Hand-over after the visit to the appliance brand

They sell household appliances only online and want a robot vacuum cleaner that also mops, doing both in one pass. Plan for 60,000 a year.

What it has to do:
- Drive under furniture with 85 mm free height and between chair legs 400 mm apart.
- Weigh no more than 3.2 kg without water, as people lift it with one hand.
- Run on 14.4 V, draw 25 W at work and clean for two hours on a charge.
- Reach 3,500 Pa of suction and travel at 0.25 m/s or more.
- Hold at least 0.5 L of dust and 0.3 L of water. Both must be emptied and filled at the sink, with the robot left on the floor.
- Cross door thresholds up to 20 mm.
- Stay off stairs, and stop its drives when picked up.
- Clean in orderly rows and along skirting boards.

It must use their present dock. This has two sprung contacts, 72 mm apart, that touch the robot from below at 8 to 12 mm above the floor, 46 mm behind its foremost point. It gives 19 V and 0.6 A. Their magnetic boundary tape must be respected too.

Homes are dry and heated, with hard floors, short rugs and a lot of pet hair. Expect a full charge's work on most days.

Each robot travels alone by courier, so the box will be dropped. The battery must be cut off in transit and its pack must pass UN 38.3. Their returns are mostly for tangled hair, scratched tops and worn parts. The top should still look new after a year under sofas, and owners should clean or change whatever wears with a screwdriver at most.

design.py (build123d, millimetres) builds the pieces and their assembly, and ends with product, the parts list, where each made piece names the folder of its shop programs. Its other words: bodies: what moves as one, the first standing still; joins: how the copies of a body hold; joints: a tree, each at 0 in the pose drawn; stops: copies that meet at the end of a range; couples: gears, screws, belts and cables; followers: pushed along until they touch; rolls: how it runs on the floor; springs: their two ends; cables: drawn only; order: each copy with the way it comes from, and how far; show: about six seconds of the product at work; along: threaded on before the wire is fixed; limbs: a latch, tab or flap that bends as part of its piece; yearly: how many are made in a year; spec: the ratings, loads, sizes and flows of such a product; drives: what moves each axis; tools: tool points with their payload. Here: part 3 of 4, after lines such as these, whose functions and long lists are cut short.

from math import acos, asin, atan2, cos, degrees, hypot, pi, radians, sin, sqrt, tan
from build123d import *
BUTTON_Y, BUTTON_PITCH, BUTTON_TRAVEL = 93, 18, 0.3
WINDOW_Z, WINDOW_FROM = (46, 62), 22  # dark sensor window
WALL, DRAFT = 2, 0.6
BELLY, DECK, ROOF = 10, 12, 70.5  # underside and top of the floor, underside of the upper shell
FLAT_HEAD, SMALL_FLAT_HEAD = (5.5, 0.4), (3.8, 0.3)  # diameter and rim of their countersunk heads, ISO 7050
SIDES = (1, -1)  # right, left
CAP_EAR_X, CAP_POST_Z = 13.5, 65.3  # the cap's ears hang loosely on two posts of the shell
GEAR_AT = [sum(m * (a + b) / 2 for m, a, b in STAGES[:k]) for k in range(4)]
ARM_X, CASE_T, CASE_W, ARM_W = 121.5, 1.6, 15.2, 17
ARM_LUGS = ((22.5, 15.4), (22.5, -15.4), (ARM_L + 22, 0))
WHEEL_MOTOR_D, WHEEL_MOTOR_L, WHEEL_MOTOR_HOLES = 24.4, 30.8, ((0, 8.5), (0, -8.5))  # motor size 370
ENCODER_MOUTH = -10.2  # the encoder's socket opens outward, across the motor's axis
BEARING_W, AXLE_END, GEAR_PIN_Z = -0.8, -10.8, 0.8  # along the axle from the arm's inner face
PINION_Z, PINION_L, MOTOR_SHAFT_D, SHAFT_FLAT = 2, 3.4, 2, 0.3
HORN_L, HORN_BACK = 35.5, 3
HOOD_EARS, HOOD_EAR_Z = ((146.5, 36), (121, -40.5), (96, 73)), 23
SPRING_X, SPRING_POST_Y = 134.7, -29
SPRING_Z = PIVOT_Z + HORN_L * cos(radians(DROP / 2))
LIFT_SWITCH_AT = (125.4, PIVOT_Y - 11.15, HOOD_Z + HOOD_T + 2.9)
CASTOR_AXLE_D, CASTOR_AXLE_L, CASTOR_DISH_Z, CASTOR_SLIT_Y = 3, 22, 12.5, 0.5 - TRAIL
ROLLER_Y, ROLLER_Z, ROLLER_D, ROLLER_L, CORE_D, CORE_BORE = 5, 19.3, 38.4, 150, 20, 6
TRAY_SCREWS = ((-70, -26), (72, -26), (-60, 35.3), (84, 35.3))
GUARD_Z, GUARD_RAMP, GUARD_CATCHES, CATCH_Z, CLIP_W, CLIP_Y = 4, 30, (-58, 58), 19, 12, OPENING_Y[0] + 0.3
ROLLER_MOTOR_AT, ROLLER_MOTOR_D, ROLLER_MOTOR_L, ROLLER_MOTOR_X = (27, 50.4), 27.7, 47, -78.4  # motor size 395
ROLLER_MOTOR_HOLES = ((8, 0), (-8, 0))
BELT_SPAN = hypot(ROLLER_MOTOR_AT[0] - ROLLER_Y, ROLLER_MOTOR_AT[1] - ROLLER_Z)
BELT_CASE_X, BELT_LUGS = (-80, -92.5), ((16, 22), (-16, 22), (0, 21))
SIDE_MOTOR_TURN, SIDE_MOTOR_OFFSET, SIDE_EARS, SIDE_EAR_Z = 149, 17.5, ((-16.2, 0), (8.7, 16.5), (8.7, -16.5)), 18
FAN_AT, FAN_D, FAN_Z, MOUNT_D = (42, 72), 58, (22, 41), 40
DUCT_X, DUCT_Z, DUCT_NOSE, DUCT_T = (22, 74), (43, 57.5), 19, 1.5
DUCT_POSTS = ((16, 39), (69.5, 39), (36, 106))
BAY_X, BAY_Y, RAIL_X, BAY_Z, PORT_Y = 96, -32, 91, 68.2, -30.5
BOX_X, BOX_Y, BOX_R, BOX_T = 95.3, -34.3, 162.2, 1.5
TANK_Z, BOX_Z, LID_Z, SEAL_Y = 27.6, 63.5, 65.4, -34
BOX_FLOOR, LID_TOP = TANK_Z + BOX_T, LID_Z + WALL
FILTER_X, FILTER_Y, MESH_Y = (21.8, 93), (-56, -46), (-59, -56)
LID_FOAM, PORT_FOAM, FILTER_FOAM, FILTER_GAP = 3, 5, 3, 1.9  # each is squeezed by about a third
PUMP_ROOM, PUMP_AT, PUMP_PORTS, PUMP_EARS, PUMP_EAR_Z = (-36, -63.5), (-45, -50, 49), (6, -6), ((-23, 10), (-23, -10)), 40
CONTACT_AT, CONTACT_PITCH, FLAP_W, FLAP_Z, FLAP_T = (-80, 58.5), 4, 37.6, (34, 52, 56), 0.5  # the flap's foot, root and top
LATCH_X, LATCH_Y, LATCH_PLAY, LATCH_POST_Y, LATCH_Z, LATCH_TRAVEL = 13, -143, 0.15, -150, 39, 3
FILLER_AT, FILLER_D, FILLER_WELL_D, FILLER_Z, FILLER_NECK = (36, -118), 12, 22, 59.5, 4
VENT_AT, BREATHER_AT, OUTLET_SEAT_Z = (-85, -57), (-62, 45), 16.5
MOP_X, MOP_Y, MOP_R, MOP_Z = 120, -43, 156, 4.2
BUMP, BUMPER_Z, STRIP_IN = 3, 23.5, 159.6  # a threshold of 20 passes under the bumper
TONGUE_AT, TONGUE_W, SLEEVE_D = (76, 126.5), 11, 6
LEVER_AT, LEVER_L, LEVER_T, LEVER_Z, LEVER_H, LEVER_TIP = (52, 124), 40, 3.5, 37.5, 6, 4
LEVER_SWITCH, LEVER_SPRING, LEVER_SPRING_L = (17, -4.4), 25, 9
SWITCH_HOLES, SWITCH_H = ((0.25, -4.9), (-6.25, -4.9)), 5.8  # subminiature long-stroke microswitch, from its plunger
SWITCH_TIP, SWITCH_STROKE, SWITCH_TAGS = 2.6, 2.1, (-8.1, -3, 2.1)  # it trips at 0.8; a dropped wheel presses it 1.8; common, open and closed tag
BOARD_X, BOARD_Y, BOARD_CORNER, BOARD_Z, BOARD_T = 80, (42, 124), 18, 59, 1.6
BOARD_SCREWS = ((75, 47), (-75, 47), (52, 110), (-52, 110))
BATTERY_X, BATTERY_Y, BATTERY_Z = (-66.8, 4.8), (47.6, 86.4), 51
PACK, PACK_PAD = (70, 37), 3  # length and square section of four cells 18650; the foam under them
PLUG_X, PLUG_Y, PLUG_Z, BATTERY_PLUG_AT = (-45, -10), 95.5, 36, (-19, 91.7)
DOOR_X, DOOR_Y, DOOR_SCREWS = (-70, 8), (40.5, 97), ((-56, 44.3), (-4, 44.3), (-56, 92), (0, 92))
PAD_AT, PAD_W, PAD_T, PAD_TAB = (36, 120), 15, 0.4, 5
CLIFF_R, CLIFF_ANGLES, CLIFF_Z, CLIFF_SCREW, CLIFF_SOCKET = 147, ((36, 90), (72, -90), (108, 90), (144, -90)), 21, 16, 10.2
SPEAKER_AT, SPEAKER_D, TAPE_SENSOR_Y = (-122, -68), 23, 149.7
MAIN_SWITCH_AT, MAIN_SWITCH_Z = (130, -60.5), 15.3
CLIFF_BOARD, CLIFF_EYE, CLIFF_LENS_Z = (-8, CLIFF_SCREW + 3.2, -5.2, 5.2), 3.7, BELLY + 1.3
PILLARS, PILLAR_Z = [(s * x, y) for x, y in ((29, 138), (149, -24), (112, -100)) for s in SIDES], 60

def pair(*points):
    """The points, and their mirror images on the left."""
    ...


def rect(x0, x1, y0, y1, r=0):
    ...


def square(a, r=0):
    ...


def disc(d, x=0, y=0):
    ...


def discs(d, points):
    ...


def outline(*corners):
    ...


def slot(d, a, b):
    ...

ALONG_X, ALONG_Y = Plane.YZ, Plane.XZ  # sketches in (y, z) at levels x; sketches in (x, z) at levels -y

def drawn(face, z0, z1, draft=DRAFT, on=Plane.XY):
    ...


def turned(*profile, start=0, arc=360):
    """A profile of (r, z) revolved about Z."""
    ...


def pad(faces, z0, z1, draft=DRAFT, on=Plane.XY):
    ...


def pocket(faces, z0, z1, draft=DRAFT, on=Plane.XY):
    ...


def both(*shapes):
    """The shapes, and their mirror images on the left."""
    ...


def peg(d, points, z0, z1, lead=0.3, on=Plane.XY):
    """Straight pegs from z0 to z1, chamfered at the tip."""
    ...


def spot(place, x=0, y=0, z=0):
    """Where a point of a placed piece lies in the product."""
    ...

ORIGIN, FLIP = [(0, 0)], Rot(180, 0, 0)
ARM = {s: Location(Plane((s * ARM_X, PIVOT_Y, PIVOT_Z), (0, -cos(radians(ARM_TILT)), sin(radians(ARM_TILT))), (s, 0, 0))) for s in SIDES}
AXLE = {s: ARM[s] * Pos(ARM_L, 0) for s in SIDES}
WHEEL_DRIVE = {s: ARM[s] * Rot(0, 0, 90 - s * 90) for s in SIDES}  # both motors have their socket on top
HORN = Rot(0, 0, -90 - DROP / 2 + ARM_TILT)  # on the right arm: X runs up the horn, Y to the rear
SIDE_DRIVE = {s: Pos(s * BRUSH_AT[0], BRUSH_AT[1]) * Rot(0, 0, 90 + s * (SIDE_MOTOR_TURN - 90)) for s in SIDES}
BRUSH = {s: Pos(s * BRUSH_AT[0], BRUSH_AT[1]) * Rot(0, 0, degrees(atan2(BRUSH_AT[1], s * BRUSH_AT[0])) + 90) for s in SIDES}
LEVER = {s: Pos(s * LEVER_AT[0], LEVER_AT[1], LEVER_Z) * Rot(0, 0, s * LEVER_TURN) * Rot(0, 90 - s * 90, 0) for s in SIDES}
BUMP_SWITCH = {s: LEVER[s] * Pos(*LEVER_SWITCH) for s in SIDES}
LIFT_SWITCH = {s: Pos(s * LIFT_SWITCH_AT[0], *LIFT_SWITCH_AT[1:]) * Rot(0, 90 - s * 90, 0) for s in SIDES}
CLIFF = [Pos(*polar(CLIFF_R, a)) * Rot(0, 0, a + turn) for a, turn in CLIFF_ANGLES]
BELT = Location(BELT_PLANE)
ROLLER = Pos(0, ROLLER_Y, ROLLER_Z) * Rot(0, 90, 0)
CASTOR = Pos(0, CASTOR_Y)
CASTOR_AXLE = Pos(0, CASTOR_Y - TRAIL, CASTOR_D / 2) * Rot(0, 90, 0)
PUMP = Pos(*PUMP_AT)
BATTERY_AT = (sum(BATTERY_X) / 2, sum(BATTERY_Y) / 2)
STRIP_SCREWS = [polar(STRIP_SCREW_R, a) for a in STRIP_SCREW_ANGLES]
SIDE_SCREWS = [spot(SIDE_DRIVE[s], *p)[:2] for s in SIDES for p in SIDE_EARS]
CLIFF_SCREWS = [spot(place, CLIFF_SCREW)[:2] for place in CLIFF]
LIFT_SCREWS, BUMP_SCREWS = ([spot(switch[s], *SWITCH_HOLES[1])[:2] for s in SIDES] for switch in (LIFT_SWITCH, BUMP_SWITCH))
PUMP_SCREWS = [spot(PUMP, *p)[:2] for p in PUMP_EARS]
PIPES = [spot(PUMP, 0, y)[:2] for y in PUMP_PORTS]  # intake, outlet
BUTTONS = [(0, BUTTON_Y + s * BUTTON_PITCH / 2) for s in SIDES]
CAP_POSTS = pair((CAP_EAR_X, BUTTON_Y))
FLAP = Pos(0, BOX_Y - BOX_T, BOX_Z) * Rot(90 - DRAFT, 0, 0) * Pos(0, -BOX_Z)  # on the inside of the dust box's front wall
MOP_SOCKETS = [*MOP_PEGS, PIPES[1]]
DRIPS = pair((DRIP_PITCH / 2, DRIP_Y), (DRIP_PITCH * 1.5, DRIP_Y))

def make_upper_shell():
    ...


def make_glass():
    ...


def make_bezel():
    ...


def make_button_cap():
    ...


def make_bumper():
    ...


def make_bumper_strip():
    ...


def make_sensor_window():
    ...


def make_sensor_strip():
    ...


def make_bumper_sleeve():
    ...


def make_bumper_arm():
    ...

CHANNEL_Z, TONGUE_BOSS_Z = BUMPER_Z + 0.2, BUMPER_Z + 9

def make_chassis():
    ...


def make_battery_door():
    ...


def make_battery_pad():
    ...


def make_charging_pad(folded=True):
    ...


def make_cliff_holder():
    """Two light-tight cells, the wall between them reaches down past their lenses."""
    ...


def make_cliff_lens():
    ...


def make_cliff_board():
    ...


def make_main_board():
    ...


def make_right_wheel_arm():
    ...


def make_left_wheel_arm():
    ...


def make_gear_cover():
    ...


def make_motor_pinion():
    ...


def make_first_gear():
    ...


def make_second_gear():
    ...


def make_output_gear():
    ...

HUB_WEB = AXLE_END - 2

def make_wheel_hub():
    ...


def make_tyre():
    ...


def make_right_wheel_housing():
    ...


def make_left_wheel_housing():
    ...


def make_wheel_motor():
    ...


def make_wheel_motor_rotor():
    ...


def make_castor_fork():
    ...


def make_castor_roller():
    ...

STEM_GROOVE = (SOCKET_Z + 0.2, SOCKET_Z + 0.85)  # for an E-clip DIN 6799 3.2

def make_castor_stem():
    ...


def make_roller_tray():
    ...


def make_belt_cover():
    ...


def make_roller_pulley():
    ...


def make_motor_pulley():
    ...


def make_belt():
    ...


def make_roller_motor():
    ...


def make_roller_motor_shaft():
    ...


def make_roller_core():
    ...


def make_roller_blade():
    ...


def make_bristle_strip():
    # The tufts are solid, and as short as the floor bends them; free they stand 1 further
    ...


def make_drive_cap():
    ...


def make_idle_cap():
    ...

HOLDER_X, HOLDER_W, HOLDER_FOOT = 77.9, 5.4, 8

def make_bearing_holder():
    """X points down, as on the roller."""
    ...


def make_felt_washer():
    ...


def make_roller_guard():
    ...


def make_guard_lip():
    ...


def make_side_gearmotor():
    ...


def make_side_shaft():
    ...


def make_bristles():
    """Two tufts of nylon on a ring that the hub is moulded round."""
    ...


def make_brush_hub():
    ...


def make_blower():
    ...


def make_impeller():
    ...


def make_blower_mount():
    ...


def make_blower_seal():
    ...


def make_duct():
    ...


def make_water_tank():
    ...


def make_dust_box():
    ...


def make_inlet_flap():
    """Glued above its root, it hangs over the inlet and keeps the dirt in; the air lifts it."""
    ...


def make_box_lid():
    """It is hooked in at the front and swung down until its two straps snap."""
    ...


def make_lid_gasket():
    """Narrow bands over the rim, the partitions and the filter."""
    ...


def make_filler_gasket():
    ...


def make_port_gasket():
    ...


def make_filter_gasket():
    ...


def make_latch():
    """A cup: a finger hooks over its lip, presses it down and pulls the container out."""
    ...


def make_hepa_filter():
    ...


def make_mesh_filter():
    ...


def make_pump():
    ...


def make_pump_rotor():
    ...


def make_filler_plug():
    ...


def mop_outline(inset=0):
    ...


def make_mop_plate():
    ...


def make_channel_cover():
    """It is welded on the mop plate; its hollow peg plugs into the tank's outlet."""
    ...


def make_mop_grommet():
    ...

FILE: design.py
def make_vent_membrane():
    with BuildPart() as membrane:
        pad(disc(8), 0, 0.3, 0)
    return membrane.part


def make_o_ring():
    with BuildPart() as ring:
        Torus(2.25, 1)
    return ring.part


def make_hook_tape():
    with BuildPart() as tape:
        pad(mop_outline(3), MOP_Z, MOP_Z - 0.8, 0)
        pocket(slot(10, *DRIPS[1::2]), MOP_Z, MOP_Z - 0.8, 0)
    return tape.part


def make_mop_cloth():
    # As thick as the floor presses its pile; free it is 1 thicker
    with BuildPart() as cloth:
        pad(mop_outline(-1.5), MOP_Z - 0.8, 0.05, 0)
        fillet(cloth.edges().group_by(Axis.Z)[0], 1.5)
    return cloth.part


# ---- Bought electrical parts
def make_battery():
    length, side = PACK
    with BuildPart() as battery:
        pad(rect(-side / 2, side / 2, -side, 0, 9), -length / 2, length / 2, 0, ALONG_X)
        fillet(battery.faces().filter_by(Axis.X).edges(), 1)
    return battery.part


def make_battery_plug():
    """A panel socket that snaps into the roof of its well, with the pack's plug pushed in from below."""
    barb = outline((4.9, WALL), (5.6, WALL), (5.6, WALL + 0.4), (4.9, WALL + 3))
    with BuildPart() as plug:
        pad(rect(-5, 5, -2.9, 2.9), -6, 6, 0)
        pad(rect(-7, 7, -3.3, 3.3), 0, -1.2, 0)
        pad(rect(-4.2, 4.2, -2.2, 2.2), -6, -11, 0)
        add(both(drawn(barb, -1.5, 1.5, 0, ALONG_Y)))
    return plug.part


def make_microswitch():
    with BuildPart() as switch:
        pad(rect(-9.4, 3.4, -6.5, 0), -SWITCH_H / 2, SWITCH_H / 2, 0)
        pad([rect(x - 0.45, x + 0.45, -9, -6) for x in SWITCH_TAGS], -0.2, 0.2, 0)
        pocket(discs(2, SWITCH_HOLES), -3, 3, 0)
        pocket(rect(-0.7, 0.7, -1.5 - SWITCH_STROKE, 0), -1.3, 1.3, 0)
    return switch.part


def make_microswitch_plunger():
    with BuildPart() as plunger:
        pad(rect(-0.65, 0.65, -1.5, SWITCH_TIP, 0.4), -1.25, 1.25, 0)
    return plunger.part


def make_key_switch():
    with BuildPart() as switch:
        pad(square(6), 0, 3.5, 0)
        pocket(disc(3.6), 3.5, 1.5 - BUTTON_TRAVEL, 0)
    return switch.part


def make_key_plunger():
    with BuildPart() as plunger:
        pad(disc(3.5), 1.5, 5, 0)
    return plunger.part


def make_main_switch():
    with BuildPart() as switch:
        pad(rect(-9.5, 9.5, -6.35, 6.35), 0, -11, 0)
        pad(rect(-10.5, 10.5, -7.5, 7.5), 0, 2, 0)
        pad(outline((-8.3, 2), (8.3, 2), (8.3, 3), (-8.3, 5)), -5, 5, 0, ALONG_Y)
        pad([rect(s * 3.1, s * 3.9, -2.4, 2.4) for s in SIDES], -11, -17, 0)
    return switch.part


def make_speaker():
    with BuildPart() as speaker:
        add(turned((0, 1.5), (SPEAKER_D / 2 - 2, 0.6), (SPEAKER_D / 2 - 2, 0), (SPEAKER_D / 2, 0), (SPEAKER_D / 2, 3), (7, 4), (7, 6.5), (0, 6.5)))
    return speaker.part


def make_tape_sensor():
    with BuildPart() as sensor:
        pad(rect(-7, 7, -2.2, 2.2, 0.5), 0, 9, 0)
    return sensor.part


def make_bay_contacts():
    with BuildPart() as block:
        pad(rect(-7, 7, -2.5, 2.5), -BAY_Y - 0.3, -BAY_Y - 6, 0, ALONG_Y)
        pad(rect(-9.5, 9.5, -4.5, 4.5), -BAY_Y - 2.3, -BAY_Y - 3.3, 0, ALONG_Y)
        pad(rect(-9.5, 9.5, -4.5, 4.5), -BAY_Y - 0.45, -BAY_Y + 0.4, 0, ALONG_Y)
        peg(1.6, [(k * CONTACT_PITCH, 0) for k in (-1, 0, 1)], -BAY_Y, -BOX_Y - 0.8, 0.4, ALONG_Y)  # spring pins, drawn pressed in by 2
    return block.part


def make_box_contacts():
    with BuildPart() as block:
        pad(rect(-7, 7, -2.5, 2.5), -BOX_Y, -BOX_Y + 4, 0, ALONG_Y)
        pad(rect(-9, 9, -4, 4), -BOX_Y - 0.8, -BOX_Y + 0.03, 0, ALONG_Y)
    return block.part


# ---- Standard parts
def make_screw(d, length, head_d, head_h, point):
    """A cross-recessed pan head screw."""
    with BuildPart() as screw:
        add(turned((0, -length), (0.1 * d if point > 1 else d / 2 - point, -length), (d / 2, point - length), (d / 2, 0), (head_d / 2, 0),
                   (head_d / 2, head_h * 0.5), (head_d * 0.32, head_h), (0, head_h)))
        pocket([rect(-d / 2, d / 2, -0.3, 0.3), rect(-0.3, 0.3, -d / 2, d / 2)], head_h, head_h * 0.4, 0)
    return screw.part


def make_flush_screw(d, length, head, point):
    """A cross-recessed countersunk screw; the origin is the middle of its face."""
    r, rim = head[0] / 2, head[1]
    with BuildPart() as screw:
        add(turned((0, -length), (0.1 * d, -length), (d / 2, point - length), (d / 2, d / 2 - r - rim), (r, -rim), (r, 0), (0, 0)))
        pocket([rect(-d / 2, d / 2, -0.3, 0.3), rect(-0.3, 0.3, -d / 2, d / 2)], 0, -0.9, 0)
    return screw.part


def make_flange_screw():
    with BuildPart() as screw:
        add(make_screw(2.2, 6.5, 4.2, 2.2, 1.8))
        pad(disc(7.6), 0, 0.7, 0)
    return screw.part


def make_pin(d, length):
    # Where a pin is knurled at one end, the knurl stands 0.2 proud and is left off
    with BuildPart() as pin:
        Cylinder(d / 2, length, align=(Align.CENTER, Align.CENTER, Align.MIN))
        chamfer(pin.edges().filter_by(GeomType.CIRCLE), d / 10)
    return pin.part


def make_ring(bore_d, d, length):
    """A bearing's ring, a hose, or the room that a coil spring takes."""
    with BuildPart() as ring:
        with BuildSketch():
            Circle(d / 2)
            Circle(bore_d / 2, mode=Mode.SUBTRACT)
        extrude(amount=length)
    return ring.part


def make_e_clip():
    with BuildPart() as clip:
        add(make_ring(3.2, 7, 0.6))
        pocket(outline((0, -1.3), (4, -2), (4, 2), (0, 1.3)), 0, 0.6, 0)
    return clip.part


# ---- Coil springs: wire, outside diameter, active coils, free length, fitted length
HORN_EYE = spot(ARM[1] * HORN, HORN_L, HORN_BACK)
# The wheel spring is wound open, without initial tension, and both lengths are those of its coils: its two loops add 9 to each.
# It pulls 12.4 N, which is 7.8 N at a wheel that carries 10, so the arm stays on its stop.
WHEEL_SPRING = (0.65, 6.5, 41, 28.5, round(HORN_EYE[1] - SPRING_POST_Y - 4.6, 1))
BUMPER_SPRING = (0.35, 5, 6, 14, LEVER_SPRING_L)
LATCH_SPRING = (0.5, 7.6, 5, 19, round(LATCH_Z - BOX_FLOOR, 1))


def coil(wire, outer, coils, free, fitted):
    return make_ring(outer - 2 * wire, outer, fitted)


def make_wheel_spring():
    # One end loop lies round the post, under the screw's flange, the other through the horn's eye; both are left off
    return coil(*WHEEL_SPRING)


def make_bumper_spring():
    return coil(*BUMPER_SPRING)


def make_latch_spring():
    return coil(*LATCH_SPRING)


# ---- Sockets JST PH along the main board's edges: pins, place of the mouth, the way it faces.
PIN_PITCH, SOCKET_DEPTH, SOCKET_H, BOARD_TOP = 2, 7.6, 4.8, BOARD_Z + BOARD_T
SOCKETS = {
    "right wheel": (6, BOARD_X, 61, 0), "right lift": (3, BOARD_X, 74, 0), "right brush": (2, BOARD_X, 84, 0), "right side cliff": (4, BOARD_X, 96, 0),
    "left wheel": (6, -BOARD_X, 61, 180), "left lift": (3, -BOARD_X, 74, 180), "left brush": (2, -BOARD_X, 84, 180), "left side cliff": (4, -BOARD_X, 96, 180),
    "right bump": (3, 55, BOARD_Y[1], 90), "right front cliff": (4, 45, BOARD_Y[1], 90), "left front cliff": (4, -45, BOARD_Y[1], 90), "left bump": (3, -55, BOARD_Y[1], 90),
    "tape": (3, 16, BOARD_Y[1], 90), "eyes": (6, 2, BOARD_Y[1], 90), "dock": (2, 27, BOARD_Y[1], 90),
    "fan": (4, 4, BOARD_Y[0], -90), "roller": (2, -10, BOARD_Y[0], -90), "container": (3, -21, BOARD_Y[0], -90), "speaker": (2, 18, BOARD_Y[0], -90),
}
# The pack's whole current passes two larger sockets, Micro-Fit 3.0, which take no other plug
POWER_SOCKETS, POWER_PITCH, POWER_DEPTH, POWER_PLUG = {"battery": (3, -17, BOARD_Y[1], 90), "main switch": (2, 58, BOARD_Y[0], -90)}, 3, 9.9, 7
POWER_NAMES = {"battery": "Battery socket", "main switch": "Switch socket"}
SOCKET_NAMES = {2: "Two-way socket", 3: "Three-way socket", 4: "Four-way socket", 6: "Six-way socket"}
SOCKET = {name: Pos(x, y, BOARD_TOP) * Rot(0, 0, way) for name, (pins, x, y, way) in (SOCKETS | POWER_SOCKETS).items()}


def make_socket(pins):
    """A side-entry socket with its keyed plug pushed in; the mouth faces +X."""
    half = pins + 0.95
    with BuildPart() as socket:
        pad(rect(-SOCKET_DEPTH, 0, -half, half), 0, SOCKET_H, 0)
        pad(rect(0, 1.6, -half + 0.1, half - 0.1), 0.5, SOCKET_H - 0.4, 0)
        pocket(rect(-3.5, 0, -pins + 1.4, pins - 1.4), SOCKET_H, SOCKET_H - 0.5, 0)
    return socket.part


def make_power_socket(pins):
    """A side-entry socket with its latching plug pushed in; the mouth faces +X."""
    half, height = pins * POWER_PITCH / 2, 4.4
    with BuildPart() as socket:
        pad(rect(-POWER_DEPTH, 0, -half - 1.8, half + 1.8), 0, height, 0)
        pad(rect(0, POWER_PLUG, -half - 0.4, half + 0.4), 0.2, height, 0)
        pad(rect(-4, POWER_PLUG - 1, -1.7, 1.7), height, height + 3, 0)
    return socket.part


def make_cliff_socket():
    with BuildPart() as socket:
        pad(rect(-2.25, 2.25, -4.95, 4.95), 0, 6, 0)
        pad(rect(-1.9, 1.9, -4.85, 4.85), 6, 7.6, 0)
    return socket.part


def sockets_of(pins):
    return [SOCKET[name] for name in SOCKETS if SOCKETS[name][0] == pins]


def down(points, z):
    return [Pos(*p, z) for p in points]


def up(points, z):
    return [Pos(*p, z) * FLIP for p in points]


SLEEVE_Z = CHANNEL_Z - 3.6
SCREWS = {
    "housings": down(pair(*HOOD_EARS), HOOD_EAR_Z + WALL), "side drives": down(SIDE_SCREWS, SIDE_EAR_Z + WALL),
    "duct": down(DUCT_POSTS, DUCT_Z[0] + WALL), "board": down(BOARD_SCREWS, BOARD_TOP), "shell": up(PILLARS, PILLAR_Z - WALL),
    "sleeves": up(pair(TONGUE_AT), SLEEVE_Z), **{f"wheel {s}": [AXLE[s] * Pos(0, 0, HUB_WEB) * FLIP] for s in SIDES},
}
SMALL_SCREWS = {
    "cliff": down(CLIFF_SCREWS, CLIFF_Z + BOARD_T), "belt": [BELT * p for p in up(BELT_LUGS, BELT_CASE_X[1] - 1.8)],
    "pump": down(PUMP_SCREWS, PUMP_EAR_Z + 1.8), **{f"arm {s}": [ARM[s] * p for p in down(ARM_LUGS, CASE_W + 1)] for s in SIDES},
    **{f"brush {s}": [BRUSH[s] * Pos(0, 0, 5.2) * FLIP] for s in SIDES},
}
FLANGE_SCREWS = {
    "springs": down(pair((SPRING_X, SPRING_POST_Y)), SPRING_Z + 0.6), "arms": down(pair(LEVER_AT), LEVER_Z + LEVER_H / 2 + 0.3),
    "latch": down([(0, LATCH_POST_Y)], LATCH_Z + WALL), "cap": up(CAP_POSTS, CAP_POST_Z),
}
FLUSH_SCREWS = {"tray": up(TRAY_SCREWS, BELLY), "door": up(DOOR_SCREWS, BELLY)}
SWITCH_SCREWS = {"lift": down(LIFT_SCREWS, LIFT_SWITCH_AT[2] + SWITCH_H / 2), "bump": down(BUMP_SCREWS, LEVER_Z + SWITCH_H / 2)}
WHEEL_SPRING_AT = {s: Pos(s * SPRING_X, HORN_EYE[1] - 0.8, SPRING_Z) * Rot(90, 0, 0) for s in SIDES}
BUMPER_SPRING_AT = {s: LEVER[s] * Pos(LEVER_SPRING, -LEVER_T / 2) * Rot(90, 0, 0) for s in SIDES}
LATCH_SPRING_AT = Pos(0, LATCH_POST_Y, BOX_FLOOR)


def copies(piece, count, first=1):
    return [f"{piece}-{k}" for k in range(first, first + count)]


def named(piece, groups):
    """The names of the screws in each group."""
    firsts = [1 + sum(map(len, list(groups.values())[:k])) for k in range(len(groups))]
    return {group: copies(piece, len(groups[group]), first) for group, first in zip(groups, firsts)}


SCREW, SMALL, FLANGE = named("Screw", SCREWS), named("Small screw", SMALL_SCREWS), named("Flange screw", FLANGE_SCREWS)
FLUSH, SWITCH_SCREW, STRIP_SCREW = named("Flush screw", FLUSH_SCREWS), named("Switch screw", SWITCH_SCREWS), copies("Strip screw", len(STRIP_SCREWS))


# ---- Wiring
def wire(d, colour, points, start, end):
    """A wire along straight runs between the points, bent as widely as they allow."""
    ways = [(b - a).normalized() for a, b in zip(points, points[1:])]
    turns = [0] + [tan(radians(a.get_angle(b)) / 2) for a, b in zip(ways, ways[1:])] + [0]
    fits = [(b - a).length / (turns[k] + turns[k + 1]) for k, (a, b) in enumerate(zip(points, points[1:]))]
    through = [(points[0], ways[0])]
    for k in range(1, len(points) - 1):
        leg = min(fits[k - 1], fits[k], 6 * d) * turns[k]
        through += [(points[k] - ways[k - 1] * leg, ways[k - 1]), (points[k] + ways[k] * leg, ways[k])]
    through = [a for a, b in zip(through, through[1:] + [(points[-1], None)]) if a is through[0] or (b[0] - a[0]).length > 1.5]
    return {"d": d, "finish": f"{colour} plastic", "through": [*([start, list(p), list(way)] for p, way in through), [end, list(points[-1]), list(ways[-1])]]}


def harness(d, colours, *corners, tags, start="frame", end="frame", pitch=PIN_PITCH, crossed=False):
    """Wires side by side from a plug, along the corners, to their tags, before which a pair may cross. The last corner lies in line with the middle of the tags."""
    tags, colours = [Vector(tag) for tag in tags], colours.split()
    points = [Vector(c) for c in corners] + [sum(tags, Vector()) / len(tags)]
    ways = [(b - a).normalized() for a, b in zip(points, points[1:])]
    across = [Vector(0, 0, 1).cross(ways[0]).normalized()]
    side = across[0]
    for a, b in zip(ways, ways[1:]):
        across.append(side - a * (side.dot(a + b) / a.dot(a + b)))
        side = across[-1] - b * across[-1].dot(b)
    tags.sort(key=across[-2].dot, reverse=crossed)
    runs = []
    for k, tag in enumerate(tags):
        lane = k - (len(tags) - 1) / 2
        middle = [p + offset * lane * (d + 0.1) for p, offset in zip(points[1:-2], across[1:])]
        runs.append([points[0] + across[0] * lane * pitch, *middle, points[-2] + tag - points[-1], tag])
    return [wire(d, colour, run, start, end) for colour, run in zip(colours, runs)]


def mouth(name, reach=1.6, aside=0):
    """A point on the line out of a plug."""
    return spot(SOCKET[name], reach, aside, SOCKET_H / 2)


def above(point, z):
    return (*point[:2], z)


def row(count, pitch=PIN_PITCH):
    return [(k - (count - 1) / 2) * pitch for k in range(count)]


RUN_Z, GUTTER_X, GUTTER_Z = BOARD_TOP + SOCKET_H / 2, BAY_X + 6, ROOF - 1.1
POWER_WIRE, MOTOR_WIRE, SIGNAL_WIRE = 1.8, 1.2, 0.9  # AWG 20, 26 and 28
SENSOR_CORES = "red yellow black"


def side_harnesses(s, hand):
    encoder = WHEEL_DRIVE[s] * Pos(0, ENCODER_MOUTH, -WHEEL_MOTOR_L - 4.4)
    switches = ((LIFT_SWITCH[s], SWITCH_TAGS[::2]), (BUMP_SWITCH[s], SWITCH_TAGS[:2]))
    lift, bump = ([spot(place, x, -8, 0.2 * s) for x in tags] for place, tags in switches)
    over_lift, over_bump = (spot(place, sum(tags) / 2, -8) for place, tags in switches)
    lift_plug, bump_plug = ([mouth(f"{hand} {name}", reach, PIN_PITCH / 2) for reach in (1.6, run)] for name, run in (("lift", 20), ("bump", 8)))  # pins 2 and 3
    cliffs = [(f"{hand} {name} cliff", place * Pos(CLIFF_SOCKET, 0, CLIFF_Z + BOARD_T + 7.6)) for name, place in zip(("side", "front"), CLIFF[::s])]
    return [
        *harness(MOTOR_WIRE, "red black brown orange yellow blue", mouth(f"{hand} wheel"), mouth(f"{hand} wheel", 13), (s * 93, 60, 53), spot(encoder, y=-9),
                 tags=[spot(encoder, u) for u in row(6, 1.25)], end=f"{hand} suspension"),
        *harness(SIGNAL_WIRE, "green green", *lift_plug, (s * 112, over_lift[1], RUN_Z + 1), above(over_lift, RUN_Z + 1), tags=lift),
        *harness(MOTOR_WIRE, "red black", mouth(f"{hand} brush"), mouth(f"{hand} brush", 9), above(mouth(f"{hand} brush", 9), 54),
                 spot(SIDE_DRIVE[s], SIDE_MOTOR_OFFSET, 0, 54),
                 tags=[spot(SIDE_DRIVE[s], SIDE_MOTOR_OFFSET, y, 47) for y in row(2, 16.5)], crossed=s < 0),
        *harness(SIGNAL_WIRE, "blue blue", *bump_plug, above(bump_plug[1], 53), above(over_bump, 50), tags=bump),
        *(one for plug, place in cliffs for one in harness(SIGNAL_WIRE, SENSOR_CORES + " white", mouth(plug), mouth(plug, 14), above(mouth(plug, 14), 50),
                                                           above(spot(place), 40), tags=[spot(place, 0, y) for y in row(4)])),
    ]


ROLLER_END = BELT * Pos(0, BELT_SPAN, ROLLER_MOTOR_X + ROLLER_MOTOR_L + 3)
CONTACT_X = [CONTACT_AT[0] + x for x in row(3, CONTACT_PITCH)]  # supply, the pump's return, container in place
CABLES = [
    *side_harnesses(1, "right"), *side_harnesses(-1, "left"),
    # The pack's plus is red, and reaches pin 1 of the battery socket; white is its thermistor
    *harness(POWER_WIRE, "black white red", mouth("battery", POWER_PLUG), mouth("battery", 15), above(mouth("battery", 15), 50), (*BATTERY_PLUG_AT, 50),
             tags=[(BATTERY_PLUG_AT[0] + x, BATTERY_PLUG_AT[1], PLUG_Z + 6) for x in row(3, POWER_PITCH)], pitch=POWER_PITCH),
    *harness(POWER_WIRE, "black white red", (PLUG_X[0] + 6, BATTERY_AT[1] + PACK[1] / 2, 32), (PLUG_X[0] + 6, BATTERY_PLUG_AT[1] - 0.6, 32),
             (PLUG_X[0] + 6, BATTERY_PLUG_AT[1] - 0.6, 16),
             (*BATTERY_PLUG_AT, 16), tags=[(BATTERY_PLUG_AT[0] + x, BATTERY_PLUG_AT[1], PLUG_Z - 11) for x in row(3, POWER_PITCH)]),
    *harness(POWER_WIRE, "red red", mouth("main switch", POWER_PLUG), mouth("main switch", 36), (GUTTER_X - 12, 6, GUTTER_Z), (GUTTER_X, 6, GUTTER_Z), (GUTTER_X, -45, GUTTER_Z),
             (*MAIN_SWITCH_AT, 52),
             tags=[(MAIN_SWITCH_AT[0], MAIN_SWITCH_AT[1] + y, MAIN_SWITCH_Z + 17) for y in row(2, 7)], pitch=POWER_PITCH),
    *(wire(MOTOR_WIRE, colour, [Vector(spot(SOCKET["dock"], reach, -s, z)) for reach, z in ((1.6, SOCKET_H / 2), (6, SOCKET_H / 2), (6, 42 - BOARD_TOP))]
           + [Vector(s * (PAD_AT[0] + 5.5), PAD_AT[1], z) for z in (low, DECK + PAD_T)], "frame", "frame") for s, colour, low in ((1, "red", 30), (-1, "black", 42))),
    *harness(MOTOR_WIRE, "red black blue yellow", mouth("fan"), mouth("fan", 10), above(mouth("fan", 10), 41), (FAN_AT[0] - 16, BOARD_Y[0] - 8, 33),
             (FAN_AT[0], BOARD_Y[0] - 8, 33),
             tags=[(FAN_AT[0], FAN_AT[1] - FAN_D / 2, 33 + z) for z in row(4, 1.4)]),
    *harness(MOTOR_WIRE, "red black", mouth("roller"), (mouth("roller")[0], ROLLER_MOTOR_AT[0], RUN_Z), (-12, *ROLLER_MOTOR_AT), (-21, *ROLLER_MOTOR_AT),
             tags=[spot(ROLLER_END, 0, y) for y in row(2, 19.5)]),
    *harness(SIGNAL_WIRE, "red black white", mouth("container"), mouth("container", 47), (CONTACT_AT[0], -5, CONTACT_AT[1]),
             tags=[(x, BAY_Y + 6, CONTACT_AT[1]) for x in CONTACT_X]),
    # In the container the pump hangs on the first two pads, and a link leads the supply to the third
    *(wire(SIGNAL_WIRE, colour, [Vector(x, BOX_Y - 4, CONTACT_AT[1] + 1.5), Vector(x, PUMP_AT[1], CONTACT_AT[1] + 1.5), Vector(x, PUMP_AT[1], PUMP_AT[2] + 7.5)],
           "container", "container") for colour, x in zip(("red", "black"), CONTACT_X)),
    wire(SIGNAL_WIRE, "white", [Vector(CONTACT_X[k], BOX_Y - back, CONTACT_AT[1] - 1) for k, back in ((0, 4), (0, 10), (2, 10), (2, 4))], "container", "container"),
    *harness(SIGNAL_WIRE, "white black", mouth("speaker"), mouth("speaker", 36), (12 - GUTTER_X, 6, GUTTER_Z), (-GUTTER_X, 6, GUTTER_Z), (-GUTTER_X, -45, GUTTER_Z),
             (*SPEAKER_AT, 45),
             tags=[(SPEAKER_AT[0], SPEAKER_AT[1] + y, DECK + 6.5) for y in row(2, 8)]),
    *harness(SIGNAL_WIRE, SENSOR_CORES, mouth("tape"), mouth("tape", 16), above(mouth("tape", 16), 42), (0, TAPE_SENSOR_Y - 2, 33),
             tags=[(x, TAPE_SENSOR_Y, DECK + 9) for x in row(3)]),
    # This lead lies in a fold over the castor: drawn out, it is plugged into the sensor strip while the bumper is still 80 away
    *harness(SIGNAL_WIRE, "red black white yellow green blue", mouth("eyes"), mouth("eyes", 21), above(mouth("eyes", 21), 54.5), above(mouth("eyes", -12), 54.5),
             above(mouth("eyes", -12), 46), above(mouth("eyes", 23), 46), (0, 152, sum(WINDOW_Z) / 2),
             tags=[(x, 157.5, sum(WINDOW_Z) / 2) for x in row(6, 1.25)], end="bumper"),
]

if __name__ == "__main__":
    screw, small_screw, flange_screw = make_screw(2.9, 9.5, 5.5, 2.4, 2.3), make_screw(2.2, 9.5, 4.2, 1.8, 1.8), make_flange_screw()
    flush_screw, strip_screw, switch_screw = make_flush_screw(2.9, 9.5, FLAT_HEAD, 2.3), make_flush_screw(2.2, 9.5, SMALL_FLAT_HEAD, 1.8), make_screw(1.8, 10, 3.4, 1.5, 1.4)
    wheel_motor_screw, roller_motor_screw = make_screw(3, 5, 5.6, 2.4, 0.35), make_screw(2.5, 5, 5, 2.1, 0.3)
    gear_cover, pinion, first_gear, second_gear, output_gear = make_gear_cover(), make_motor_pinion(), make_first_gear(), make_second_gear(), make_output_gear()
    wheel_motor, rotor, hub, tyre, wheel_spring = make_wheel_motor(), make_wheel_motor_rotor(), make_wheel_hub(), make_tyre(), make_wheel_spring()
    gear_pin, pivot_pin, wheel_inner, wheel_outer = make_pin(2, 16), make_pin(4, 8), make_ring(8, 10.6, 5), make_ring(11, 16, 5)
    switch, plunger, key, key_plunger = make_microswitch(), make_microswitch_plunger(), make_key_switch(), make_key_plunger()
    sleeve, bumper_arm, bumper_spring, charging_pad = make_bumper_sleeve(), make_bumper_arm(), make_bumper_spring(), make_charging_pad()
    lens, cliff_board, cliff_socket, socket = make_cliff_lens(), make_cliff_board(), make_cliff_socket(), {pins: make_socket(pins) for pins in (2, 3, 4, 6)}
    side_motor, side_shaft, brush_hub, bristles = make_side_gearmotor(), make_side_shaft(), make_brush_hub(), make_bristles()
    blade, bristle_strip, felt, hose = make_roller_blade(), make_bristle_strip(), make_felt_washer(), make_ring(3, 5, 8.2)
    cliff_holder, grommet, here, roller_motor = make_cliff_holder(), make_mop_grommet(), Location(), BELT * Pos(0, BELT_SPAN, ROLLER_MOTOR_X)
    assembly = Compound(children=[
        here * make_chassis(),  # Chassis-1
        here * make_upper_shell(),  # Upper shell-1
        here * make_glass(),  # Glass top-1
        Pos(0, BUTTON_Y) * make_bezel(),  # Button bezel-1
        Pos(0, BUTTON_Y) * make_button_cap(),  # Button cap-1
        here * make_bumper(),  # Bumper-1
        here * make_bumper_strip(),  # Bumper strip-1
        here * make_sensor_window(),  # Sensor window-1
        here * make_sensor_strip(),  # Sensor strip-1
        *[place * sleeve for place in down(pair(TONGUE_AT), SLEEVE_Z)],  # Bumper sleeve
        *[LEVER[s] * bumper_arm for s in SIDES],  # Bumper arm
        *[BUMPER_SPRING_AT[s] * bumper_spring for s in SIDES],  # Bumper spring
        *[place * switch for place in [*LIFT_SWITCH.values(), *BUMP_SWITCH.values()]],  # Microswitch
        *[place * plunger for place in [*LIFT_SWITCH.values(), *BUMP_SWITCH.values()]],  # Microswitch plunger
        here * make_right_wheel_housing(),  # Right wheel housing-1
        here * make_left_wheel_housing(),  # Left wheel housing-1
        ARM[1] * make_right_wheel_arm(),  # Right wheel arm-1
        ARM[-1] * make_left_wheel_arm(),  # Left wheel arm-1
        *[ARM[s] * gear_cover for s in SIDES],  # Gear cover
        *[ARM[s] * Pos(0, 0, 12.6) * pivot_pin for s in SIDES],  # Pivot pin
        *[WHEEL_DRIVE[s] * wheel_motor for s in SIDES],  # Wheel motor
        *[ARM[s] * rotor for s in SIDES],  # Wheel motor rotor
        *[ARM[s] * place * wheel_motor_screw for s in SIDES for place in down(WHEEL_MOTOR_HOLES, CASE_T)],  # Wheel motor screw
        *[ARM[s] * Pos(0, 0, PINION_Z) * pinion for s in SIDES],  # Motor pinion
        *[ARM[s] * Pos(u, 0, GEAR_PIN_Z) * gear_pin for s in SIDES for u in GEAR_AT[1:3]],  # Gear pin
        *[ARM[s] * Pos(GEAR_AT[1], 0) * first_gear for s in SIDES],  # First gear
        *[ARM[s] * Pos(GEAR_AT[2], 0) * second_gear for s in SIDES],  # Second gear
        *[AXLE[s] * output_gear for s in SIDES],  # Output gear
        *[AXLE[s] * Pos(0, 0, BEARING_W) * wheel_inner for s in SIDES],  # Wheel bearing inner
        *[AXLE[s] * Pos(0, 0, BEARING_W) * wheel_outer for s in SIDES],  # Wheel bearing outer
        *[AXLE[s] * hub for s in SIDES],  # Wheel hub
        *[AXLE[s] * tyre for s in SIDES],  # Tyre
        *[WHEEL_SPRING_AT[s] * wheel_spring for s in SIDES],  # Wheel spring
        CASTOR * make_castor_fork(),  # Castor fork-1
        CASTOR * make_castor_stem(),  # Castor stem-1
        CASTOR * Pos(0, 0, STEM_GROOVE[0]) * make_e_clip(),  # Castor clip-1
        CASTOR_AXLE * make_castor_roller(),  # Castor roller-1
        CASTOR_AXLE * Pos(0, 0, -CASTOR_AXLE_L / 2) * make_pin(CASTOR_AXLE_D, CASTOR_AXLE_L),  # Castor axle-1
        here * make_roller_tray(),  # Roller tray-1
        BELT * Pos(0, 0, BELT_CASE_X[1]) * make_belt_cover(),  # Belt cover-1
        roller_motor * make_roller_motor(),  # Roller motor-1
        roller_motor * make_roller_motor_shaft(),  # Roller motor shaft-1
        *[BELT * Pos(0, BELT_SPAN) * place * roller_motor_screw for place in up(ROLLER_MOTOR_HOLES, BELT_CASE_X[0])],  # Roller motor screw
        BELT * Pos(0, BELT_SPAN) * make_motor_pulley(),  # Motor pulley-1
        BELT * make_roller_pulley(),  # Roller pulley-1
        BELT * make_belt(),  # Belt-1
        BELT * Pos(0, 0, -84) * make_ring(10, 12.9, 5),  # Pulley bearing inner-1
        BELT * Pos(0, 0, -84) * make_ring(13.3, 19, 5),  # Pulley bearing outer-1
        ROLLER * make_roller_core(),  # Roller core-1
        *[ROLLER * Rot(0, 0, a) * blade for a in (0, 180)],  # Roller blade
        *[ROLLER * Rot(0, 0, a) * bristle_strip for a in (90, 270)],  # Bristle strip
        ROLLER * FLIP * Pos(0, 0, ROLLER_L / 2) * make_drive_cap(),  # Drive cap-1
        ROLLER * Pos(0, 0, ROLLER_L / 2) * make_idle_cap(),  # Idle cap-1
        *[ROLLER * end * Pos(0, 0, ROLLER_L / 2 + 1.5) * felt for end in (FLIP, here)],  # Felt washer
        ROLLER * Pos(0, 0, ROLLER_L / 2 - 5.8) * make_pin(3, 12),  # Roller pin-1
        ROLLER * Pos(0, 0, HOLDER_X + 0.3) * make_ring(3, 4.3, 3),  # Idle bearing inner-1
        ROLLER * Pos(0, 0, HOLDER_X + 0.3) * make_ring(4.7, 7, 3),  # Idle bearing outer-1
        ROLLER * Pos(0, 0, HOLDER_X) * make_bearing_holder(),  # Bearing holder-1
        here * make_roller_guard(),  # Roller guard-1
        Pos(0, 0, GUARD_Z) * make_guard_lip(),  # Guard lip-1
        *[SIDE_DRIVE[s] * side_motor for s in SIDES],  # Side gearmotor
        *[BRUSH[s] * side_shaft for s in SIDES],  # Side shaft
        *[BRUSH[s] * brush_hub for s in SIDES],  # Brush hub
        *[BRUSH[s] * bristles for s in SIDES],  # Bristles
        Pos(*FAN_AT) * make_blower_mount(),  # Blower mount-1
        Pos(*FAN_AT) * make_blower(),  # Blower-1
        Pos(*FAN_AT) * make_impeller(),  # Impeller-1
        Pos(*FAN_AT, FAN_Z[1]) * make_blower_seal(),  # Blower seal-1
        here * make_duct(),  # Air duct-1
        here * make_water_tank(),  # Water tank-1
        here * make_dust_box(),  # Dust box-1
        here * make_box_lid(),  # Box lid-1
        Pos(0, 0, LID_Z - LID_FOAM) * make_lid_gasket(),  # Lid gasket-1
        Pos(*FILLER_AT, LID_Z - LID_FOAM) * make_filler_gasket(),  # Filler gasket-1
        FLAP * make_inlet_flap(),  # Inlet flap-1
        Location(ALONG_Y) * Pos(0, 0, -SEAL_Y - PORT_FOAM) * make_port_gasket(),  # Port gasket-1
        Location(ALONG_Y) * Pos(0, 0, -FILTER_Y[1] - FILTER_FOAM) * make_filter_gasket(),  # Filter gasket-1
        here * make_latch(),  # Latch-1
        LATCH_SPRING_AT * make_latch_spring(),  # Latch spring-1
        here * make_hepa_filter(),  # HEPA filter-1
        here * make_mesh_filter(),  # Mesh filter-1
        PUMP * make_pump(),  # Pump-1
        PUMP * make_pump_rotor(),  # Pump rotor-1
        *[place * hose for place in down(PIPES, BOX_FLOOR + 1)],  # Hose
        Pos(*FILLER_AT, FILLER_Z) * make_filler_plug(),  # Filler plug-1
        Pos(CONTACT_AT[0], 0, CONTACT_AT[1]) * make_box_contacts(),  # Box contacts-1
        Pos(CONTACT_AT[0], 0, CONTACT_AT[1]) * make_bay_contacts(),  # Bay contacts-1
        Pos(*PIPES[1], OUTLET_SEAT_Z + 0.8) * make_o_ring(),  # Outlet seal-1
        Pos(*VENT_AT, BOX_FLOOR) * make_vent_membrane(),  # Vent membrane-1
        *[place * grommet for place in down(MOP_SOCKETS, BELLY + 0.1)],  # Mop grommet
        here * make_mop_plate(),  # Mop plate-1
        here * make_channel_cover(),  # Channel cover-1
        here * make_hook_tape(),  # Hook tape-1
        here * make_mop_cloth(),  # Mop cloth-1
        Pos(*BATTERY_AT, BATTERY_Z) * make_battery(),  # Battery-1

        Pos(*BATTERY_PLUG_AT, PLUG_Z) * make_battery_plug(),  # Battery plug-1
        Pos(*BATTERY_AT, DECK) * make_battery_pad(),  # Battery pad-1
        here * make_battery_door(),  # Battery door-1
        *[Pos(*p) * charging_pad for p in pair(PAD_AT)],  # Charging pad
        Pos(0, 0, BOARD_Z) * make_main_board(),  # Main board-1
        *[place * socket[2] for place in sockets_of(2)],  # Two-way socket
        *[place * socket[3] for place in sockets_of(3)],  # Three-way socket
        *[place * socket[4] for place in sockets_of(4)],  # Four-way socket
        *[place * socket[6] for place in sockets_of(6)],  # Six-way socket
        SOCKET["battery"] * make_power_socket(POWER_SOCKETS["battery"][0]),  # Battery socket-1
        SOCKET["main switch"] * make_power_socket(POWER_SOCKETS["main switch"][0]),  # Switch socket-1
        *[place * key for place in down(BUTTONS, BOARD_TOP)],  # Key switch
        *[place * key_plunger for place in down(BUTTONS, BOARD_TOP)],  # Key plunger
        *[place * cliff_holder for place in CLIFF],  # Cliff holder
        *[place * Pos(s * CLIFF_EYE, 0, CLIFF_LENS_Z) * lens for place in CLIFF for s in SIDES],  # Cliff lens
        *[place * Pos(0, 0, CLIFF_Z) * cliff_board for place in CLIFF],  # Cliff board
        *[place * Pos(CLIFF_SOCKET, 0, CLIFF_Z + BOARD_T) * cliff_socket for place in CLIFF],  # Cliff socket
        Pos(0, TAPE_SENSOR_Y, DECK) * make_tape_sensor(),  # Tape sensor-1
        Pos(*SPEAKER_AT, DECK) * make_speaker(),  # Speaker-1
        Pos(*MAIN_SWITCH_AT, MAIN_SWITCH_Z) * Rot(0, 0, 90) * FLIP * make_main_switch(),  # Main switch-1
        *[place * screw for places in SCREWS.values() for place in places],  # Screw
        *[place * small_screw for places in SMALL_SCREWS.values() for place in places],  # Small screw
        *[place * flange_screw for places in FLANGE_SCREWS.values() for place in places],  # Flange screw
        *[place * flush_screw for places in FLUSH_SCREWS.values() for place in places],  # Flush screw
        *[place * strip_screw for place in up(STRIP_SCREWS, BUMPER_Z - WALL)],  # Strip screw
        *[place * switch_screw for places in SWITCH_SCREWS.values() for place in places],  # Switch screw
    ])

X, Y, Z = [1, 0, 0], [0, 1, 0], [0, 0, 1]
BACK, BELOW, LEFT = [0, -1, 0], [0, 0, -1], [-1, 0, 0]
HANDS = ((1, 1, "right"), (-1, 2, "left"))  # side, number of its copies, name
WHITE, BLACK, GREY, ACETAL = "#f6f6f7 plastic", "black plastic", "#8e9196 plastic", "#ece8dc plastic"
POM = "acetal (POM)"


def made(name, material, finish, **more):
    return {name: {"folder": name.lower().replace(" ", "_"), "material": material, "finish": finish, **more}}


def bought(name, label, finish=None, material=None, grams=None, **more):
    extra = {key: value for key, value in (("finish", finish), ("material", material), ("grams", grams)) if value}
    return {name: {"bought": label, **extra, **more}}


def tapped(d, pitch, holes, depth):
    return [{"male": False, "d": d, "pitch": pitch, "from": [x, y, 0], "to": [x, y, depth]} for x, y in holes]


def forming(d, pitch, start, length):
    return [{"male": True, "d": d, "pitch": -pitch, "from": [0, 0, -start], "to": [0, 0, -length]}]


def put(names, way=None, travel=30, **more):
    return {"put": [names] if isinstance(names, str) else names, **({"from": way, "travel": travel} if way else {}), **more}


def joint(name, kind, on, at, axis, **more):
    return {"name": name, "type": kind, "on": on, "moves": name, "at": list(at), "axis": list(axis), **more}


def way_of(place, x=0, y=0, z=0):
    return [b - a for a, b in zip(spot(place), spot(place, x, y, z))]


def arm_steps(s, n, hand):
    out, inward = [s, 0, 0], [-s, 0, 0]
    return [
        {"group": f"{hand} wheel", "steps": [put(f"Wheel hub-{n}"), put(f"Tyre-{n}", out, 20)]},
        {"group": f"{hand} arm", "steps": [
            put(f"{hand.title()} wheel arm-1"), put([f"Wheel bearing inner-{n}", f"Wheel bearing outer-{n}"], out, 20),
            put([f"Wheel motor-{n}", f"Wheel motor rotor-{n}"], inward, 35), put(copies("Wheel motor screw", 2, 2 * n - 1), out, 20), put(f"Motor pinion-{n}", out, 20),
            put(copies("Gear pin", 2, 2 * n - 1), out, 20), put(f"First gear-{n}", out, 20), put(f"Second gear-{n}", out, 20), put(f"Output gear-{n}", out, 32),
            put(f"Gear cover-{n}", out, 12), put(SMALL[f"arm {s}"], out, 12), put(f"Pivot pin-{n}", out, 12), put(f"@{hand} wheel", inward, 25),
            put(SCREW[f"wheel {s}"], inward, 20)]},
        put(f"@{hand} arm", Z, 80), put(f"{hand.title()} wheel housing-1", Z, 70), put([f"Microswitch-{n}", f"Microswitch plunger-{n}"], Z, 15),
    ]


WHEEL_MOTOR = "brushed DC motor 370, 12 V 5200 rpm, 3.5 mN m rated, 16 mN m stall, with Hall encoder"
ROLLER_MOTOR = "brushed DC motor 395, 12 V 4600 rpm, 14 mN m rated, 55 mN m stall"
SIDE_MOTOR = "DC gear motor for a side brush, 12 V 1 W, 40:1, 150 rpm"
BLOWER = "blower fan with brushless motor and driver, 14.4 V 15 W, 30000 rpm, 3500 Pa"
WATER_PUMP = "peristaltic pump with DC gear motor, 12 V 0.5 W, 6 mL/min"
MICROSWITCH = "sealed subminiature microswitch, changeover, long stroke, 30 V 0.1 A"
KEY_SWITCH, CLOTH = "tactile switch 6 x 6 x 5, 12 V 50 mA", "microfibre mop cloth with its hook-and-loop tape"
BOARD_SOCKETS = [copy for pins, name in SOCKET_NAMES.items() for copy in copies(name, len(sockets_of(pins)))] + [f"{name}-1" for name in POWER_NAMES.values()]
GEAR_TRAIN = (("rotor", "Motor pinion"), ("first gear", "First gear"), ("second gear", "Second gear"), ("wheel", "Output gear"))  # body, gear
LEVER_SWING, FLAP_SWING = 5, 70
GROMMETS, LENSES = copies("Mop grommet", len(MOP_SOCKETS)), copies("Cliff lens", 2 * len(CLIFF))

product = {
    "name": "Robot vacuum and mop",
    "yearly": 60000,
    "pieces": {name: entry for piece in [
        *(made(name, "ABS", WHITE) for name in ("Chassis", "Upper shell", "Bumper", "Battery door", "Right wheel arm", "Left wheel arm", "Wheel hub", "Roller tray")),
        *(made(name, "PA6", WHITE) for name in ("Gear cover", "Belt cover")),
        *(made(name, "ABS", BLACK) for name in ("Bumper strip", "Right wheel housing", "Left wheel housing", "Air duct", "Roller core", "Cliff holder")),
        *(made(name, "ABS", GREY) for name in ("Roller guard", "Mop plate", "Channel cover")),
        *(made(name, "ABS", "#b9bec8 plastic") for name in ("Water tank", "Dust box", "Box lid")),
        *(made(name, POM, ACETAL) for name in ("First gear", "Second gear", "Output gear", "Roller pulley", "Motor pulley", "Bumper arm", "Bumper sleeve",
                                               "Castor fork", "Drive cap", "Idle cap", "Bearing holder")),
        *(made(name, "PC", "#17141a plastic") for name in ("Sensor window", "Cliff lens")),
        *(made(name, "spring steel", "steel") for name in ("Wheel spring", "Bumper spring", "Latch spring")),
        *(made(name, "foam", "black rubber") for name in ("Blower seal", "Lid gasket", "Filler gasket", "Port gasket", "Filter gasket", "Battery pad")),
        *(made(name, "FR4", "green plastic") for name in ("Main board", "Cliff board")),
        made("Button bezel", "ABS", "chrome"), made("Button cap", "PC", "#b4b5b8 plastic"), made("Latch", POM, "#d0451e plastic"),
        made("Motor pinion", "PA6", ACETAL), made("Tyre", "rubber NR", "black rubber"), made("Castor roller", "PA6", BLACK),
        made("Castor stem", "cold-heading steel C10C", "zinc steel"),
        made("Roller blade", "TPE", "#d0451e plastic"), made("Guard lip", "rubber EPDM", "black rubber"), made("Felt washer", "felt", "grey felt"),
        made("Brush hub", "PP", WHITE), made("Inlet flap", "rubber EPDM", "black rubber"),
        made("Blower mount", "rubber EPDM", "black rubber"), made("Mop grommet", "rubber EPDM", "black rubber"), made("Filler plug", "silicone", "#d0451e plastic"),
        made("Charging pad", "brass C260", "nickel", set=True),
        bought("Glass top", "toughened glass disc 301 x 2, back-printed", "#e2e2e4 paint", "glass", 352),
        bought("Sensor strip", "flexible infrared sensor strip 3.3 V, with wall sensor, dock and remote receivers and a keyed six-way socket", BLACK, "PET", 12),
        bought("Microswitch", MICROSWITCH, BLACK, "PBT-GF30", 0.6), bought("Microswitch plunger", MICROSWITCH, "red plastic", POM, 0.05),
        bought("Key switch", KEY_SWITCH, BLACK, "PBT-GF30", 0.2), bought("Key plunger", KEY_SWITCH, BLACK, "PBT-GF30", 0.05),
        bought("Wheel motor", WHEEL_MOTOR, "zinc steel", "steel", 46, threads=tapped(3, 0.5, WHEEL_MOTOR_HOLES, -4)),
        bought("Wheel motor rotor", WHEEL_MOTOR, "blackened steel", "steel", 16),
        bought("Roller motor", ROLLER_MOTOR, "zinc steel", "steel", 75, threads=tapped(2.5, 0.45, ROLLER_MOTOR_HOLES, 4)),
        bought("Roller motor shaft", ROLLER_MOTOR, "steel", "steel", 28),
        bought("Side gearmotor", SIDE_MOTOR, "#c9c9c4 plastic", "PA6", 44), bought("Side shaft", SIDE_MOTOR, ACETAL, POM, 3),
        bought("Blower", BLOWER, BLACK, "PBT-GF30", 105), bought("Impeller", BLOWER, GREY, "PBT-GF30", 30),
        bought("Pump", WATER_PUMP, BLACK, "PA6", 24), bought("Pump rotor", WATER_PUMP, ACETAL, POM, 2),
        bought("Battery", "lithium-ion battery pack 14.4 V 3500 mAh, four 18650 cells, with protection board and thermistor", "#1d49b8 plastic", "PVC", 210),
        bought("Belt", "toothed belt GT2 132 x 5", "black rubber", "rubber", 1),
        bought("Bristle strip", "nylon strip brush 150 long", BLACK, "PA6", 4), bought("Bristles", "nylon bristle tufts", "#dcdcdc plastic", "PA6", 0.6),
        bought("HEPA filter", "pleated HEPA filter 71 x 34 x 10", "white paper", "paper", 9), bought("Mesh filter", "nylon mesh filter in its frame", GREY, "PA6", 3),
        bought("Hose", "silicone hose 3 x 5", "#e8e8e0 rubber", "silicone", 0.1),
        # The cloth clings to the hook tape and peels off for washing; the two stand as one unit
        bought("Hook tape", CLOTH, BLACK, "PA6", 10), bought("Mop cloth", CLOTH, "#7d8794 fabric", "fabric", 24),
        bought("Bay contacts", "three-way spring contact connector 24 V 1 A, 3 mm stroke", BLACK, "PBT-GF30", 1),
        bought("Box contacts", "three-way pad connector 24 V 1 A", BLACK, "PBT-GF30", 1),
        *(bought(name, f"connector JST S{pins}B-PH-K with plug PHR-{pins}, 2 A", "#f1ead6 plastic", "PA6", pins / 5) for pins, name in SOCKET_NAMES.items()),
        *(bought(POWER_NAMES[name], f"connector Micro-Fit 3.0 43650-0{pins}00 with plug 43645-0{pins}00, 5 A", BLACK, "PA6", pins / 2) for name, (pins, *_) in POWER_SOCKETS.items()),
        bought("Cliff socket", "connector JST B4B-PH-K with plug PHR-4, 2 A", "#f1ead6 plastic", "PA6", 0.6),
        bought("Tape sensor", "magnetic tape sensor 3.3 V", BLACK, "PBT-GF30", 1), bought("Speaker", "speaker 23 mm, 8 ohm 0.5 W", "blackened steel", "steel", 5),
        bought("Main switch", "SWITCH rocker"),
        bought("Wheel bearing inner", "BEARING 688"), bought("Wheel bearing outer", "BEARING 688"), bought("Pulley bearing inner", "BEARING 6800"),
        bought("Pulley bearing outer", "BEARING 6800"),
        bought("Idle bearing inner", "BEARING 683"), bought("Idle bearing outer", "BEARING 683"),
        bought("Gear pin", "ISO2338 2x16"), bought("Castor axle", "ISO2338 3x22"), bought("Castor clip", "DIN6799 3.2"), bought("Outlet seal", "ORING 2.5x2"),
        *(bought(name, f"steel pin {size}, knurled at one end", "steel", "steel", grams) for name, size,
          grams in (("Pivot pin", "4 x 8", 0.8), ("Roller pin", "3 x 12", 0.7))),
        bought("Vent membrane", "self-adhesive water-repellent vent membrane 8 mm, on nylon fleece", "white plastic", "PA6", 0.03),
        bought("Battery plug", "three-way panel connector 3 mm pitch with plug, 5 A", BLACK, "PA6", 1),
        bought("Screw", "TAPPING 2.9x9.5"), bought("Small screw", "TAPPING 2.2x9.5"),
        bought("Wheel motor screw", "ISO7045 M3x5"), bought("Roller motor screw", "ISO7045 M2.5x5"),  # both with a locking patch
        bought("Flange screw", "flange head tapping screw 2.2 x 6.5", "zinc steel", "steel", 0.6, threads=forming(2.2, 1, 0, 6.5)),
        bought("Flush screw", "countersunk tapping screw ISO 7050 2.9 x 9.5", "zinc steel", "steel", 0.5, threads=forming(2.9, 1.1, 1.7, 9.5)),
        bought("Strip screw", "countersunk tapping screw ISO 7050 2.2 x 9.5", "zinc steel", "steel", 0.3, threads=forming(2.2, 0.8, 1.1, 9.5)),
        bought("Switch screw", "TAPPING 1.8x10"),
    ] for name, entry in piece.items()},
    "bodies": {
        "frame": ["Chassis-1"],
        "bumper": ["Bumper-1", "Bumper strip-1", "Sensor window-1", "Sensor strip-1", *STRIP_SCREW],
        "button": ["Button cap-1", *copies("Key plunger", 2)],
        **{f"{hand} {name}": members for s, n, hand in HANDS for name, members in {
            "suspension": [f"{hand.title()} wheel arm-1", f"Gear cover-{n}", f"Pivot pin-{n}", f"Wheel motor-{n}", f"Wheel bearing outer-{n}",
                           *copies("Wheel motor screw", 2, 2 * n - 1), *copies("Gear pin", 2, 2 * n - 1), *SMALL[f"arm {s}"]],
            "wheel": [f"Output gear-{n}", f"Wheel bearing inner-{n}", f"Wheel hub-{n}", f"Tyre-{n}", *SCREW[f"wheel {s}"]],
            "second gear": [f"Second gear-{n}"], "first gear": [f"First gear-{n}"], "rotor": [f"Wheel motor rotor-{n}", f"Motor pinion-{n}"],
            "lift switch": [f"Microswitch plunger-{n}"], "bump switch": [f"Microswitch plunger-{n + 2}"], "bumper arm": [f"Bumper arm-{n}"],
            "brush": [f"Side shaft-{n}", f"Brush hub-{n}", f"Bristles-{n}", *SMALL[f"brush {s}"]],
        }.items()},
        "castor": ["Castor fork-1", "Castor stem-1", "Castor clip-1", "Castor axle-1"], "castor roller": ["Castor roller-1"],
        "roller": ["Roller core-1", *copies("Roller blade", 2), *copies("Bristle strip", 2), "Drive cap-1", "Idle cap-1", *copies("Felt washer", 2), "Roller pin-1",
                   "Idle bearing inner-1", "Roller pulley-1", "Pulley bearing inner-1"],
        "roller rotor": ["Roller motor shaft-1", "Motor pulley-1"], "fan": ["Impeller-1"],
        "container": ["Water tank-1", "Dust box-1", "Box lid-1", "Lid gasket-1", "Port gasket-1", "Latch spring-1", "HEPA filter-1", "Mesh filter-1", "Pump-1",
                      *copies("Hose", 2), "Filler plug-1", "Filler gasket-1", "Inlet flap-1", "Box contacts-1",
                      "Filter gasket-1", "Outlet seal-1", "Vent membrane-1", *GROMMETS, "Mop plate-1", "Channel cover-1", "Hook tape-1", "Mop cloth-1", *SMALL["pump"],
                      *FLANGE["latch"]],
        "latch": ["Latch-1"], "pump": ["Pump rotor-1"],
    },
    "joins": [
        # Glass, window and sensor strip lie on thin elastic adhesive tape, which is left off
        ["Glass top-1", "Upper shell-1", "glue"], ["Button bezel-1", "Upper shell-1", "snap"], ["Sensor window-1", "Bumper-1", "glue"], ["Sensor strip-1", "Bumper-1", "glue"],
        *(join for s, n, hand in HANDS for join in [
            [f"Motor pinion-{n}", f"Wheel motor rotor-{n}", "press"], [f"Pivot pin-{n}", f"Gear cover-{n}", "press"], [f"Tyre-{n}", f"Wheel hub-{n}", "press"],
            *([copy, f"{hand.title()} wheel arm-1", "press"] for copy in [f"Wheel bearing outer-{n}", *copies("Gear pin", 2, 2 * n - 1)]),
            [f"Brush hub-{n}", f"Bristles-{n}", "overmould"], [f"Charging pad-{n}", "Chassis-1", "stake"], [f"Key switch-{n}", "Main board-1", "solder"],
            [f"Hose-{n}", "Dust box-1", "press"]]),
        ["Castor stem-1", "Castor fork-1", "press"], ["Castor axle-1", "Castor fork-1", "snap"],
        ["Pulley bearing outer-1", "Roller tray-1", "press"], ["Pulley bearing inner-1", "Roller pulley-1", "press"], ["Motor pulley-1", "Roller motor shaft-1", "press"],
        ["Drive cap-1", "Roller core-1", "press"], ["Idle cap-1", "Roller core-1", "press"], ["Roller pin-1", "Idle cap-1", "press"],
        ["Idle bearing inner-1", "Roller pin-1", "press"], ["Idle bearing outer-1", "Bearing holder-1", "press"],
        ["Roller guard-1", "Roller tray-1", "snap"], ["Roller guard-1", "Chassis-1", "snap"], ["Guard lip-1", "Roller guard-1", "glue"],
        # The tank is welded on a hot plate; the 0.5 that melts away and the bead are left off
        ["Dust box-1", "Water tank-1", "weld"], ["Box lid-1", "Dust box-1", "snap"], ["Lid gasket-1", "Box lid-1", "glue"], ["Port gasket-1", "Dust box-1", "glue"],
        ["Box contacts-1", "Dust box-1", "glue"], ["Inlet flap-1", "Dust box-1", "glue"], ["Filler gasket-1", "Box lid-1", "glue"],
        ["Filler plug-1", "Dust box-1", "press"], ["Hook tape-1", "Mop plate-1", "glue"], ["Filter gasket-1", "HEPA filter-1", "glue"],
        ["Vent membrane-1", "Dust box-1", "glue"], ["Channel cover-1", "Mop plate-1", "weld"],
        *([grommet, other, "press"] for grommet in GROMMETS for other in ("Water tank-1", "Channel cover-1" if grommet == GROMMETS[-1] else "Mop plate-1")),
        *([copy, f"Cliff holder-{k // 2 + 1}", "glue"] for k, copy in enumerate(LENSES)),
        ["Battery plug-1", "Chassis-1", "snap"], ["Battery pad-1", "Battery door-1", "glue"],
        ["Bay contacts-1", "Chassis-1", "glue"], ["Tape sensor-1", "Chassis-1", "glue"], ["Speaker-1", "Chassis-1", "glue"], ["Main switch-1", "Chassis-1", "snap"],
        *([copy, "Main board-1", "solder"] for copy in BOARD_SOCKETS), *([f"Cliff socket-{n}", f"Cliff board-{n}", "solder"] for n in range(1, len(CLIFF) + 1)),
    ],
